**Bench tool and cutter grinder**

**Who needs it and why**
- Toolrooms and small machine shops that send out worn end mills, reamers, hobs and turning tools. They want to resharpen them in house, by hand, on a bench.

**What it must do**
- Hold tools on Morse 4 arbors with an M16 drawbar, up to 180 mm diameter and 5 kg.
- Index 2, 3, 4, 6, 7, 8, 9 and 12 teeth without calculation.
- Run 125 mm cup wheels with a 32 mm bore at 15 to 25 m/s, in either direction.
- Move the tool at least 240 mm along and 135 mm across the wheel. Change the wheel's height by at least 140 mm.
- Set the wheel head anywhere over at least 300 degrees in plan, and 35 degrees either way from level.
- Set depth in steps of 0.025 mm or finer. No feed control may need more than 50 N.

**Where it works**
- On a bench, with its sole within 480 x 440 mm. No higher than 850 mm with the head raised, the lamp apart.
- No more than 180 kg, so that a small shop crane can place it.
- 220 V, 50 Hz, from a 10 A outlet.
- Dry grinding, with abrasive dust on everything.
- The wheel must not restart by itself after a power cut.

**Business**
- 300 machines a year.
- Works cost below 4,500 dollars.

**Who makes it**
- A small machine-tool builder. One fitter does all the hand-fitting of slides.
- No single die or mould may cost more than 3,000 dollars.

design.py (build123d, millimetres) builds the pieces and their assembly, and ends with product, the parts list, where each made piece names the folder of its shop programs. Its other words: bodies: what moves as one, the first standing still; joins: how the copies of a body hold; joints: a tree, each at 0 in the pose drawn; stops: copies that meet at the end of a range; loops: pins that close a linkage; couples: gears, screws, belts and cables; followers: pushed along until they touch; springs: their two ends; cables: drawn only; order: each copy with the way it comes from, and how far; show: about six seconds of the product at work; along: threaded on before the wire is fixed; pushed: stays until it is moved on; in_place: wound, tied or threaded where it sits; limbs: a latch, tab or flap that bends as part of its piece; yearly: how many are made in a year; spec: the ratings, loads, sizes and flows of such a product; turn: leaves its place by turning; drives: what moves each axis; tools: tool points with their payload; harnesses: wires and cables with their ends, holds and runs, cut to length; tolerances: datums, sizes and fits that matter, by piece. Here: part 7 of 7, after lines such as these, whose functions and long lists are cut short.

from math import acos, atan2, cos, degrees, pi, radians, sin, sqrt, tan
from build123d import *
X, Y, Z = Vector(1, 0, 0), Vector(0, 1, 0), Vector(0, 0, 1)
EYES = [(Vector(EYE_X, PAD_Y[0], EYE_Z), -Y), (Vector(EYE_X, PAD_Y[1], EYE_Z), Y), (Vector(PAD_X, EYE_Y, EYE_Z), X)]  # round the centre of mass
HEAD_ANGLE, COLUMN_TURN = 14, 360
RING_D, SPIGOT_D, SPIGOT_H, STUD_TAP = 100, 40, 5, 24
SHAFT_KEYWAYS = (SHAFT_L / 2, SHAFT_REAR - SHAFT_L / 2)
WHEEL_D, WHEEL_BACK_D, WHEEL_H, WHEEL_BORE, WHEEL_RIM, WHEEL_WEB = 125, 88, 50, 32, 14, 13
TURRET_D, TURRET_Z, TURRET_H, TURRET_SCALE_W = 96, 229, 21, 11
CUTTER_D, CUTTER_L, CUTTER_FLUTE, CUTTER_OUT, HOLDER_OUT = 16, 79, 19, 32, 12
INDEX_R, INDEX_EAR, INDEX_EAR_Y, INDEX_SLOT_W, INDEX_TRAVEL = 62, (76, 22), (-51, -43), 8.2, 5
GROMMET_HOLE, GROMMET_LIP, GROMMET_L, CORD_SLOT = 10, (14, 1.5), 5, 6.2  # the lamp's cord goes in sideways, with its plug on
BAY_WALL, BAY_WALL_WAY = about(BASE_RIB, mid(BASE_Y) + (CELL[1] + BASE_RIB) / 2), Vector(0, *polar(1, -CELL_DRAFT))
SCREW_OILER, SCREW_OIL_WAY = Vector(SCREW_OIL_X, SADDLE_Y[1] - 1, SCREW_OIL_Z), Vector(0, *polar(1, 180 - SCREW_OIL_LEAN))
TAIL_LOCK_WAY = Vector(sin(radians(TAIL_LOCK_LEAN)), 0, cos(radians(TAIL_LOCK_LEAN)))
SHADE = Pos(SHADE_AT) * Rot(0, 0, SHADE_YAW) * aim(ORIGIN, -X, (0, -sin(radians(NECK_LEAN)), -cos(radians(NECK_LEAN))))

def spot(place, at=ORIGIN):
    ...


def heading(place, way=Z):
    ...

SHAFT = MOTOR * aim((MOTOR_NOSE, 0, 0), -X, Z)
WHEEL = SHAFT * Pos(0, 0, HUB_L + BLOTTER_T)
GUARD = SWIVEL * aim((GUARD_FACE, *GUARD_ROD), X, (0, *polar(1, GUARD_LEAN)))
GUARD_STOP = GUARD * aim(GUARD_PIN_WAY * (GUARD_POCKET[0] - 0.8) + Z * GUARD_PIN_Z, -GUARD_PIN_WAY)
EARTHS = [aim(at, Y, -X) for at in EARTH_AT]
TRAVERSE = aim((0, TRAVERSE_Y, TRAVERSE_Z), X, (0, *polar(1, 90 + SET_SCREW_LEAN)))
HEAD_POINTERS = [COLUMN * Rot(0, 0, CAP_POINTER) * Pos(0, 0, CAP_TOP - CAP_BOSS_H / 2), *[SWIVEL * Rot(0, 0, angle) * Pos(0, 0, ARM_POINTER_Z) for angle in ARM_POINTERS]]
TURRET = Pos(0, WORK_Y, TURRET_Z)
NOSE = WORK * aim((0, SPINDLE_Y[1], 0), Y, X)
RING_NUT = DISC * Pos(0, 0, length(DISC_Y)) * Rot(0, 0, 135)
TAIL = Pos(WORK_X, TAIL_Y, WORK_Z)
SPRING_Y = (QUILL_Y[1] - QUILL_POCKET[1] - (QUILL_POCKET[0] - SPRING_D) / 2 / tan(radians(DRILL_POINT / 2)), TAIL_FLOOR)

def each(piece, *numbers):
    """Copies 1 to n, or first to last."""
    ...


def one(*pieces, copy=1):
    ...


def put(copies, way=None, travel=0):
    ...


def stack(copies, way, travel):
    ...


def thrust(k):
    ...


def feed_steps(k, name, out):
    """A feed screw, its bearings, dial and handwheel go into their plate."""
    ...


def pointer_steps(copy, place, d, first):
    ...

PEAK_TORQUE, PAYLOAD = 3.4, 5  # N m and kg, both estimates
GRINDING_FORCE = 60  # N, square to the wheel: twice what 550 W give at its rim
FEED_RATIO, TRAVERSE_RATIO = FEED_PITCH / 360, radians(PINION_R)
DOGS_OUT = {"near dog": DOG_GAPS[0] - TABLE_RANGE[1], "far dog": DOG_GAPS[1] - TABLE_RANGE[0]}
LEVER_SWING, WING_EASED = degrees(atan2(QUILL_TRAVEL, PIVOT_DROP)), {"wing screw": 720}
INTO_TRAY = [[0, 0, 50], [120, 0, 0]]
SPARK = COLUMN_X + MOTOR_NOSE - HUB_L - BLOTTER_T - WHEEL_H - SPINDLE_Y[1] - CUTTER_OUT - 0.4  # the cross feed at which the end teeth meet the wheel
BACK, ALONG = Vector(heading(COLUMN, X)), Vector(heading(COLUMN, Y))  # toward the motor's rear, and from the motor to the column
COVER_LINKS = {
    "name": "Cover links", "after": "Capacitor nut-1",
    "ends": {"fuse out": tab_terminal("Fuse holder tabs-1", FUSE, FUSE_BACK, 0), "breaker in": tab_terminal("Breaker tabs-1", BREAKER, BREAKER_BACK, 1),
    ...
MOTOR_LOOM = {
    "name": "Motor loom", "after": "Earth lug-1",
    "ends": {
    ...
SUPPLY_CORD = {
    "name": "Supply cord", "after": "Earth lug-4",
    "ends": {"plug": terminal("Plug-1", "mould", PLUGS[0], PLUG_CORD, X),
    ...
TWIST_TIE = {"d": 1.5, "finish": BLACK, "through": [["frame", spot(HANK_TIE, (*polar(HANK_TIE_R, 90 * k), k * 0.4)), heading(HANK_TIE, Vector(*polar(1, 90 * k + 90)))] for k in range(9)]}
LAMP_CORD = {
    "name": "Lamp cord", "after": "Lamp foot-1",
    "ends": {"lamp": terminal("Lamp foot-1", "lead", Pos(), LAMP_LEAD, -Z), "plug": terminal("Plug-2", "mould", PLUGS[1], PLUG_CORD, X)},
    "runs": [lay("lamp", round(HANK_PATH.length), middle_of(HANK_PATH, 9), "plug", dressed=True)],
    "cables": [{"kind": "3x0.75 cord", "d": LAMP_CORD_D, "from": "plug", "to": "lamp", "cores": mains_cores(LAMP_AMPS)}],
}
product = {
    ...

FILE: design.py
    "springs": [{"copy": "Quill spring-1", "from": ["quill", spot(TAIL, Y * SPRING_Y[0])], "to": ["tailstock", spot(TAIL, Y * SPRING_Y[1])]}],
    "drives": [{"joint": "wheel spindle", "by": one("Motor case", "Motor shaft"), "rated": 1.88, "peak": PEAK_TORQUE, "speed": 16800, "brake": False}],
    "tools": [{"on": "Work spindle-1", "at": spot(NOSE), "payload_kg": PAYLOAD}],

    # Supply 1: mains 220 V 50 Hz, 3.9 A, by plug 1 and a cord 3 x 1.0 through the cord gland and a clip into the closed bay. All wires behind it are 1.0 mm2.
    #   L goes to the 10 A fuse, L1 on to the 4 A overload breaker, and L2 with N to the starter; L3 and N1 go from there to the two bridged rows of the reversing switch.
    #   The starter's mushroom button cuts both poles. It also drops out at a power cut or an overload, and the wheel stays still until start is pressed.
    #   Motor 550 W: the switch's first stage feeds the main winding both ways (U1, U2: 3.2 A). The second (forward) and the third (reverse) come cross-linked, and feed
    #   the auxiliary winding (1.7 A): C to the 16 uF capacitor, Z1 on to the motor, and Z2 back. U1, U2, Z1, Z2 and an earth wire lie loose in the conduit.
    #   PE: the cord, the motor, the switch panel and the hatch cover each have a screw of their own in the base; serrated washers bond the rear cover to the motor's frame.
    # Supply 2: mains 220 V, 0.03 A, by plug 2 and the lamp's own cord 3 x 0.75, through the strain relief, its foot and its gooseneck to the switched holder and the 5 W bulb.
    "harnesses": [COVER_LINKS, MOTOR_LOOM, SUPPLY_CORD, LAMP_CORD],
    "cables": [TWIST_TIE],
    "order": [
        put("Base-1"),
        *[put(f"Eye bolt-{k + 1}", way, 25) for k, (_, way) in enumerate(EYES)],
        put("Conduit gland-1", Y, 20), put("Cord gland-1", X, 20),

        {"group": "cross feed", "steps": [
            put("Front plate-1"), put("Cross pointer-1", Z, 10), put(each("Drive rivet", 2), Z, 10), *feed_steps(1, "Cross", -X),
            put("Cross nut-1", X, 200), *stack(one("Stop washer", "Stop washer screw"), X, 20)]},
        {"group": "saddle", "steps": [
            put("Saddle-1"), put("Gallery plug-1", -X, 15), put("Oiler-1", Z, 15), put("Oiler-2", Y, 15), put("Oiler-3", -SCREW_OIL_WAY, 15),
            put("Traverse bush-1", -X, 25), put("Traverse bush-2", X, 25), put(each("Carriage", 4), Z, 10), put(each("Carriage screw", 16), -Z, 50)]},
        put("@cross feed", Z, 80), put(each("Cross nut screw", 2), Z, 40),
        {"put": ["@saddle"], "path": [[225, 0, 0], [0, 0, 150]]},
        put("Gib-1", X, 310), put(each("Gib screw", 4), -Y, 40), put(each("Gib nut", 4), -Y, 15), *stack(one("Lock pad", "Ball lever"), -Y, 40),
        # The plate is screwed tight where the cross screw runs free; then both dowel holes are drilled and reamed through it into the saddle
        put(each("Front plate screw", 2), -X, 30), put(each("Front plate dowel", 2), -X, 26),
        *stack(one("Way wiper", "Wiper plate"), X, 15), put(each("Wiper screw", 2), X, 20), *stack(one("Apron", "Apron keeper"), X, 10), put(each("Apron screw", 3), X, 20),

        put("Traverse shaft-1", -X, 250), put("Pinion-1", X, 35), put("Set screw-1", heading(TRAVERSE, X), 10),
        put("Traverse collar-1", -X, 50), put("Set screw-2", heading(TRAVERSE, X), 15), put("Traverse knob-1", -X, 45), put("Set screw-3", heading(TRAVERSE, X), 38),
        # The front rail is screwed against its ledge, and the rear one is set parallel to it with a gauge block
        {"group": "table", "steps": [
            put("Table-1"), put(each("Rail", 2) + ["Rack-1"], -Z, 10), put(each("Rail screw", 16) + each("Rack screw", 5), -Z, 30),
            put("Skirt-1", -X, 10), put(each("Skirt screw", 6), -X, 12), put("Skirt-2", X, 10), put(each("Skirt screw", 7, 12), X, 12)]},
        put("@table", Y, 330),
        put(each("Rail stop", 2), -Z, 25), put(each("Rail stop screw", 4), -Z, 32),
        *stack(one("Rail jack screw", "Rail jack nut"), -Y, 25), *stack(one("Rail jack screw", "Rail jack nut", copy=2), Y, 25),
        *stack(one("Centre stop", "Centre stop screw"), Z, 65),
        *[step for k, way in ((1, -Y), (2, Y)) for step in (
            put(f"Dog nut-{k}", way, 330), put(f"Dog-{k}", -X, 20), put(f"Dog screw-{k}", way, 40), put(f"Ball lever-{k + 1}", -X, 45))],

        {"group": "lift feed", "steps": [put("Lift nut-1"), put("Lift screw-1", Z, 210), *stack(one("Stop washer", "Stop washer screw", copy=2), -Z, 20)]},
        # The post goes in with its stop pin over the base's
        put("Seat stop pin-1", Z, 115), *stack(one("Stop vane", "Vane pivot"), Z, 115),
        {"group": "post", "steps": [put("Post-1"), put("Post stop pin-1", BACK, 35)]},
        put("Cotter nut-1", Y, 90), put("@post", Z, 100), *stack(["Lock pad-2", "Post keeper screw-1"], Y, 25), *stack(one("Cotter", "Cotter lever"), Y, 90),
        put("@lift feed", Z, 230), put(each("Lift nut screw", 4), Z, 35),
        {"group": "column", "steps": [
            put("Column housing-1"), put("Post wiper-1", -Z, 10), put("Oiler-4", ALONG, 15), *stack(one("Lift stop washer", "Lift stop screw"), -Z, 20), put(one("Tilt stop pin", "Tilt stud"), -ALONG, 30)]},
        put("@column", Z, 340), put("Post key-1", BACK, 30), put(each("Post key screw", 2) + each("Key jack screw", 2), BACK, 20), put("Lock pad-3", ALONG, 25), put("Column lever-1", ALONG, 25),
        put(thrust(3), Z, 90), put("Column cap-1", Z, 90), put(each("Cap screw", 4), Z, 30), put("Oiler-5", ALONG, 15), *pointer_steps("Head pointer-1", HEAD_POINTERS[0], RING_D, 3),
        *feed_steps(2, "Lift", Z)[2:],

        {"group": "arm", "steps": [
            put("Motor arm-1"), put("Tilt scale-1", ALONG, 20), put("Swivel stop pin-1", Z, 15), *pointer_steps("Head pointer-2", HEAD_POINTERS[1], RING_D, 5), *pointer_steps("Head pointer-3", HEAD_POINTERS[2], RING_D, 7)]},
        put("@arm", -ALONG, 50), *stack(one("Clamp washer", "Tilt nut"), -ALONG, 20),
        {"group": "motor", "steps": [
            put("Motor plate-1"), put("Swivel scale-1", -Z, 20), put(one("Motor case", "Terminal board", "Terminal studs", "Rating plate", "Motor cowl", "Motor shaft"), Z, 20),
            *[put(f"{piece}-{k}", way, 25) for piece in ("Motor washer", "Motor nut") for k, way in ((1, -ALONG), (2, ALONG), (3, -ALONG), (4, ALONG))], put(each("Motor bolt", 4), -Z, 35),
            put("Rear cover-1", BACK, 50), put(each("Cover washer", 4), BACK, 10), put(each("Rear cover screw", 4), BACK, 30), put(each("Drive rivet", 11, 12), -ALONG, 10)]},
        put("@motor", Z, 30), put("Clamp washer-2", -Z, 10), put("Clamp lever-1", -Z, 52),
        *stack(one("P clip", "Plate clip screw"), ALONG, 25), *stack(["P clip-2", "Shield clip screw-1"], -BACK, 25),
        put("Motor key-1", Z, 10), *stack(one("Wheel hub", "Hub washer", "Hub screw", "Blotter", "Cup wheel") + ["Blotter-2", "Wheel flange-1"], -BACK, 50),
        put(each("Flange washer", 3), -BACK, 50), put(each("Flange screw", 3), -BACK, 50),
        *stack(one("Guard bracket", "Guard washer", "Bracket screw"), -BACK, 28),
        {"group": "guard rod", "steps": [put("Guard rod-1"), put("Guard stop pin-1", heading(GUARD_STOP, -Z), 20), put("Rod nut-1", BACK, 35), put("Guard washer-2", BACK, 30)]},
        put("@guard rod", -BACK, 25), put("Guard washer-3", BACK, 20), put("Rod nut-2", BACK, 20),
        put("Wheel guard-1", -BACK, 70), put("Wing screw-1", heading(GUARD, -X), 15), put("Warning plate-1", -BACK, 10),
        # The conduit is bent round the motor by hand
        {"put": ["Conduit-1"], "in_place": "wound"}, put("Conduit clip-1", -ALONG, 12), put(each("Clip screw", 2), -ALONG, 12),
        # The loom and the cord are clipped and earthed through the open hatch; then the motor, the switch and the cover are connected and shut, in turn
        put("Tray-1", X, 150), {"put": ["Plug-1"], "path": INTO_TRAY},
        put(each("Loom clip", 2) + ["Cord clip-1"], Y, 130), put(each("Bay clip screw", 3), BAY_WALL_WAY, 130),
        *[put(each(piece, len(EARTHS)), Y, 25) for piece in ("Earth lug", "Earth washer", "Earth screw")],
        put("Terminal lid-1", Z, 20), put(each("Lid screw", 4), Z, 20),
        {"group": "switch", "steps": [
            put("Switch panel-1"), put("Earth stud-1", -X, 15), *stack(["Panel washer-13", "Earth nut-1", "Panel earth lug-1", "Panel washer-15", "Earth nut-3"], X, 15),
            put(one("Switch body", "Switch terminals"), X, 10), put(one("Switch plate", "Switch knob"), -X, 25), put(each("Switch screw", 4), -X, 25)]},
        put("Panel gasket-1", -X, 10), put("@switch", -X, 60), put(each("Panel washer", 4), -X, 10), put(each("Panel screw", 4), -X, 20),
        {"group": "electrics", "steps": [
            put("Hatch cover-1"), put("Earth stud-2", Y, 15), *stack(["Panel washer-14", "Earth nut-2", "Panel earth lug-2", "Panel washer-16", "Earth nut-4"], -Y, 15),
            put(one("Starter", "Starter tabs", "Start button", "Stop button"), Y, 55), put(each("Switchgear screw", 2), Y, 20), put(each("Switchgear nut", 2), -Y, 15),
            put(one("Fuse holder", "Fuse holder tabs"), Y, 45), put("Fuse holder nut-1", -Y, 45), *stack(one("Fuse", "Fuse cap"), Y, 35),
            put(one("Breaker", "Breaker tabs"), -Y, 20), put("Breaker nut-1", Y, 15), put(one("Capacitor case", "Capacitor tags"), -Y, 15), put("Capacitor nut-1", Y, 15)]},
        put("Hatch gasket-1", Y, 10), put("@electrics", Y, 90), put(each("Panel washer", 5, 12), Y, 10), put(each("Panel screw", 5, 12), Y, 20),

        # The front bearing is pressed on by its inner ring; all else goes together by hand
        {"group": "spindle", "steps": [put("Work spindle-1"), put(one("Bearing outer ring", "Bearing inner ring", copy=2), -Y, 150), put("Bearing spacer-1", -Y, 150)]},
        {"group": "workhead", "steps": [
            put("Workhead housing-1"), put("Workhead tilt scale-1", -X, 20),
            put(one("Plunger body", "Plunger pin"), Y, 30), put("Plunger nut-1", -Y, 20),
            put("@spindle", Y, 150), put(one("Bearing outer ring", "Bearing inner ring"), -Y, 60),
            put("Index key-1", X, 10), *stack(one("Index hub", "Index disc"), -Y, 50), put(each("Disc screw", 3), -Y, 20),
            put("Ring nut-1", -Y, 30), *stack(one("Thread pad", "Ring nut screw"), heading(RING_NUT, X), 15), *stack(one("Cutter holder", "End mill"), Y, 110), put("Holder screw-1", X, 12),
            *stack(one("Drawbar", "Drawbar washer", "Drawbar nut"), -Y, 80), put("Lock pad-4", Z, 30), put("Star knob-1", Z, 30)]},
        put(each("Tee bolt", 4), Y, 340), *stack(one("Workhead foot", "Workhead swivel scale", "Workhead stud"), Z, 50),
        {"group": "dresser", "steps": [put("Dresser stand-1"), put("Diamond-1", X, 40), put("Set screw-4", Z, 15)]},
        put("@dresser", Z, 50),
        {"group": "tailstock", "steps": [
            put("Tailstock-1"), *stack(one("Quill spring", "Quill"), -Y, 70), *stack(one("Quill lever", "Lever pivot", "Quill stud"), X, 35),
            put("Lever cap-1", Z, 20), put("Quill lock screw-1", TAIL_LOCK_WAY, 15)]},
        put(each("Tee bolt washer", 3), Z, 25), put(each("Tee bolt nut", 3), Z, 25),
        put("Workhead upright-1", Z, 45), *pointer_steps("Workhead pointer-1", TURRET * Rot(0, 0, 180), TURRET_D, 9), *stack(one("Clamp washer", "Dome nut", copy=3), Z, 20),
        {"put": ["@workhead"], "path": [[6, 0, 0], [0, 15, 0], [0, 0, 200]]}, put("Clamp washer-4", -X, 10), put("Clamp lever-2", -X, 55),
        put("@tailstock", Z, 50), *stack(one("Tee bolt washer", "Tee bolt nut", copy=4), Z, 25),

        put("Lamp bracket-1", -Y, 10), put(each("Lamp bracket screw", 2), -Y, 15),
        {"group": "lamp", "steps": [put(one("Lamp foot", "Gooseneck", "Lamp shade", "Lamp holder", "Lamp switch", "Lamp button")), put("Cord bush-1", -Z, 10)]},
        {"put": ["@lamp"], "path": [[0, 0, GROMMET_L + 1], [0, -80, 0]]},
        put(each("Lamp screw", 4), Z, 70), put(each("Lamp nut", 4), -Z, 10), put("Bulb-1", heading(SHADE), 100),
        {"put": ["Plug-2"], "path": INTO_TRAY},
    ],
    "show": [
        {"move": {"cross wheel": -110 / FEED_RATIO, "lift wheel": 85 / FEED_RATIO, "lamp": 8, "tailstock": 70, "dresser": 60, "quill lever": LEVER_SWING, **DOGS_OUT}, "light": True, "seconds": 1.2},
        {"move": {"quill lever": 0, "column swivel": -HEAD_ANGLE, "head tilt": 10, "motor swivel": -20, "workhead swivel": -90, "traverse knob": 70 / TRAVERSE_RATIO}, "seconds": 1.2},
        {"move": {"head tilt": 0, "motor swivel": 0, "workhead tilt": -6, "switch": 60}, "seconds": 0.7},
        {"move": {"cross wheel": SPARK / FEED_RATIO, "lift wheel": 0, "traverse knob": 0, "wheel spindle": 1080}, "seconds": 1},
        {"move": {"traverse knob": -30 / TRAVERSE_RATIO, "wheel spindle": 2160}, "seconds": 0.6},
        {"move": {"traverse knob": 10 / TRAVERSE_RATIO, "index pin": INDEX_TRAVEL, "wheel spindle": 3240}, "seconds": 0.5},
        {"move": {"work spindle": 90, "wheel spindle": 4320}, "seconds": 0.5},
        {"move": {"traverse knob": -30 / TRAVERSE_RATIO, "index pin": 0, "wheel spindle": 5400}, "seconds": 0.6},
        {"move": {"traverse knob": 40 / TRAVERSE_RATIO, "wheel spindle": 6480}, "seconds": 0.6},
    ],
    "tolerances": {"together": [["Saddle", "Front plate"]]},  # dowelled at assembly, and kept as a pair
    "spec": {
        "grams": 160000,
        "volts": 220, "watts": 550,
        "size": [645, 550, 672],
        "mates": [["Work spindle-1", "MT4 socket"], ["Cutter holder-1", "MT4 shank"], ["Table-1", "T-slot 14"], ["Wheel hub-1", "keyed hub 14"],
                  ["Table-1", "rail bed 15"], ["Saddle-1", "square block 15 table"], ["Wheel hub-1", "wheel arbor 32"],
                  *[["Motor shaft-1", "keyed shaft 14", spot(SHAFT, Z * at), heading(SHAFT, way)] for at, way in zip(SHAFT_KEYWAYS, (Z, -Z))]],
        "work": [
            {"drive": "cross wheel", "by": "hand", "out": "cross", "travel": 150, "newtons": GRINDING_FORCE},
            {"drive": "lift wheel", "by": "hand", "out": "lift", "travel": 160, "newtons": GRINDING_FORCE},
            {"drive": "traverse knob", "by": "hand", "out": "table", "travel": 270, "newtons": GRINDING_FORCE},
        ],
        "loads": [
            {"on": "Wheel hub-1", "newtons": GRINDING_FORCE, "way": heading(SHAFT, -Z), "at": spot(WHEEL, (WHEEL_D / 2, 0, WHEEL_H))},
            {"on": "Work spindle-1", "newtons": GRINDING_FORCE + 10 * PAYLOAD, "way": [0, 0, -1], "at": spot(NOSE, Z * CUTTER_OUT)},
            {"joint": "wheel spindle", "newton_metres": PEAK_TORQUE},
        ],
    },
}
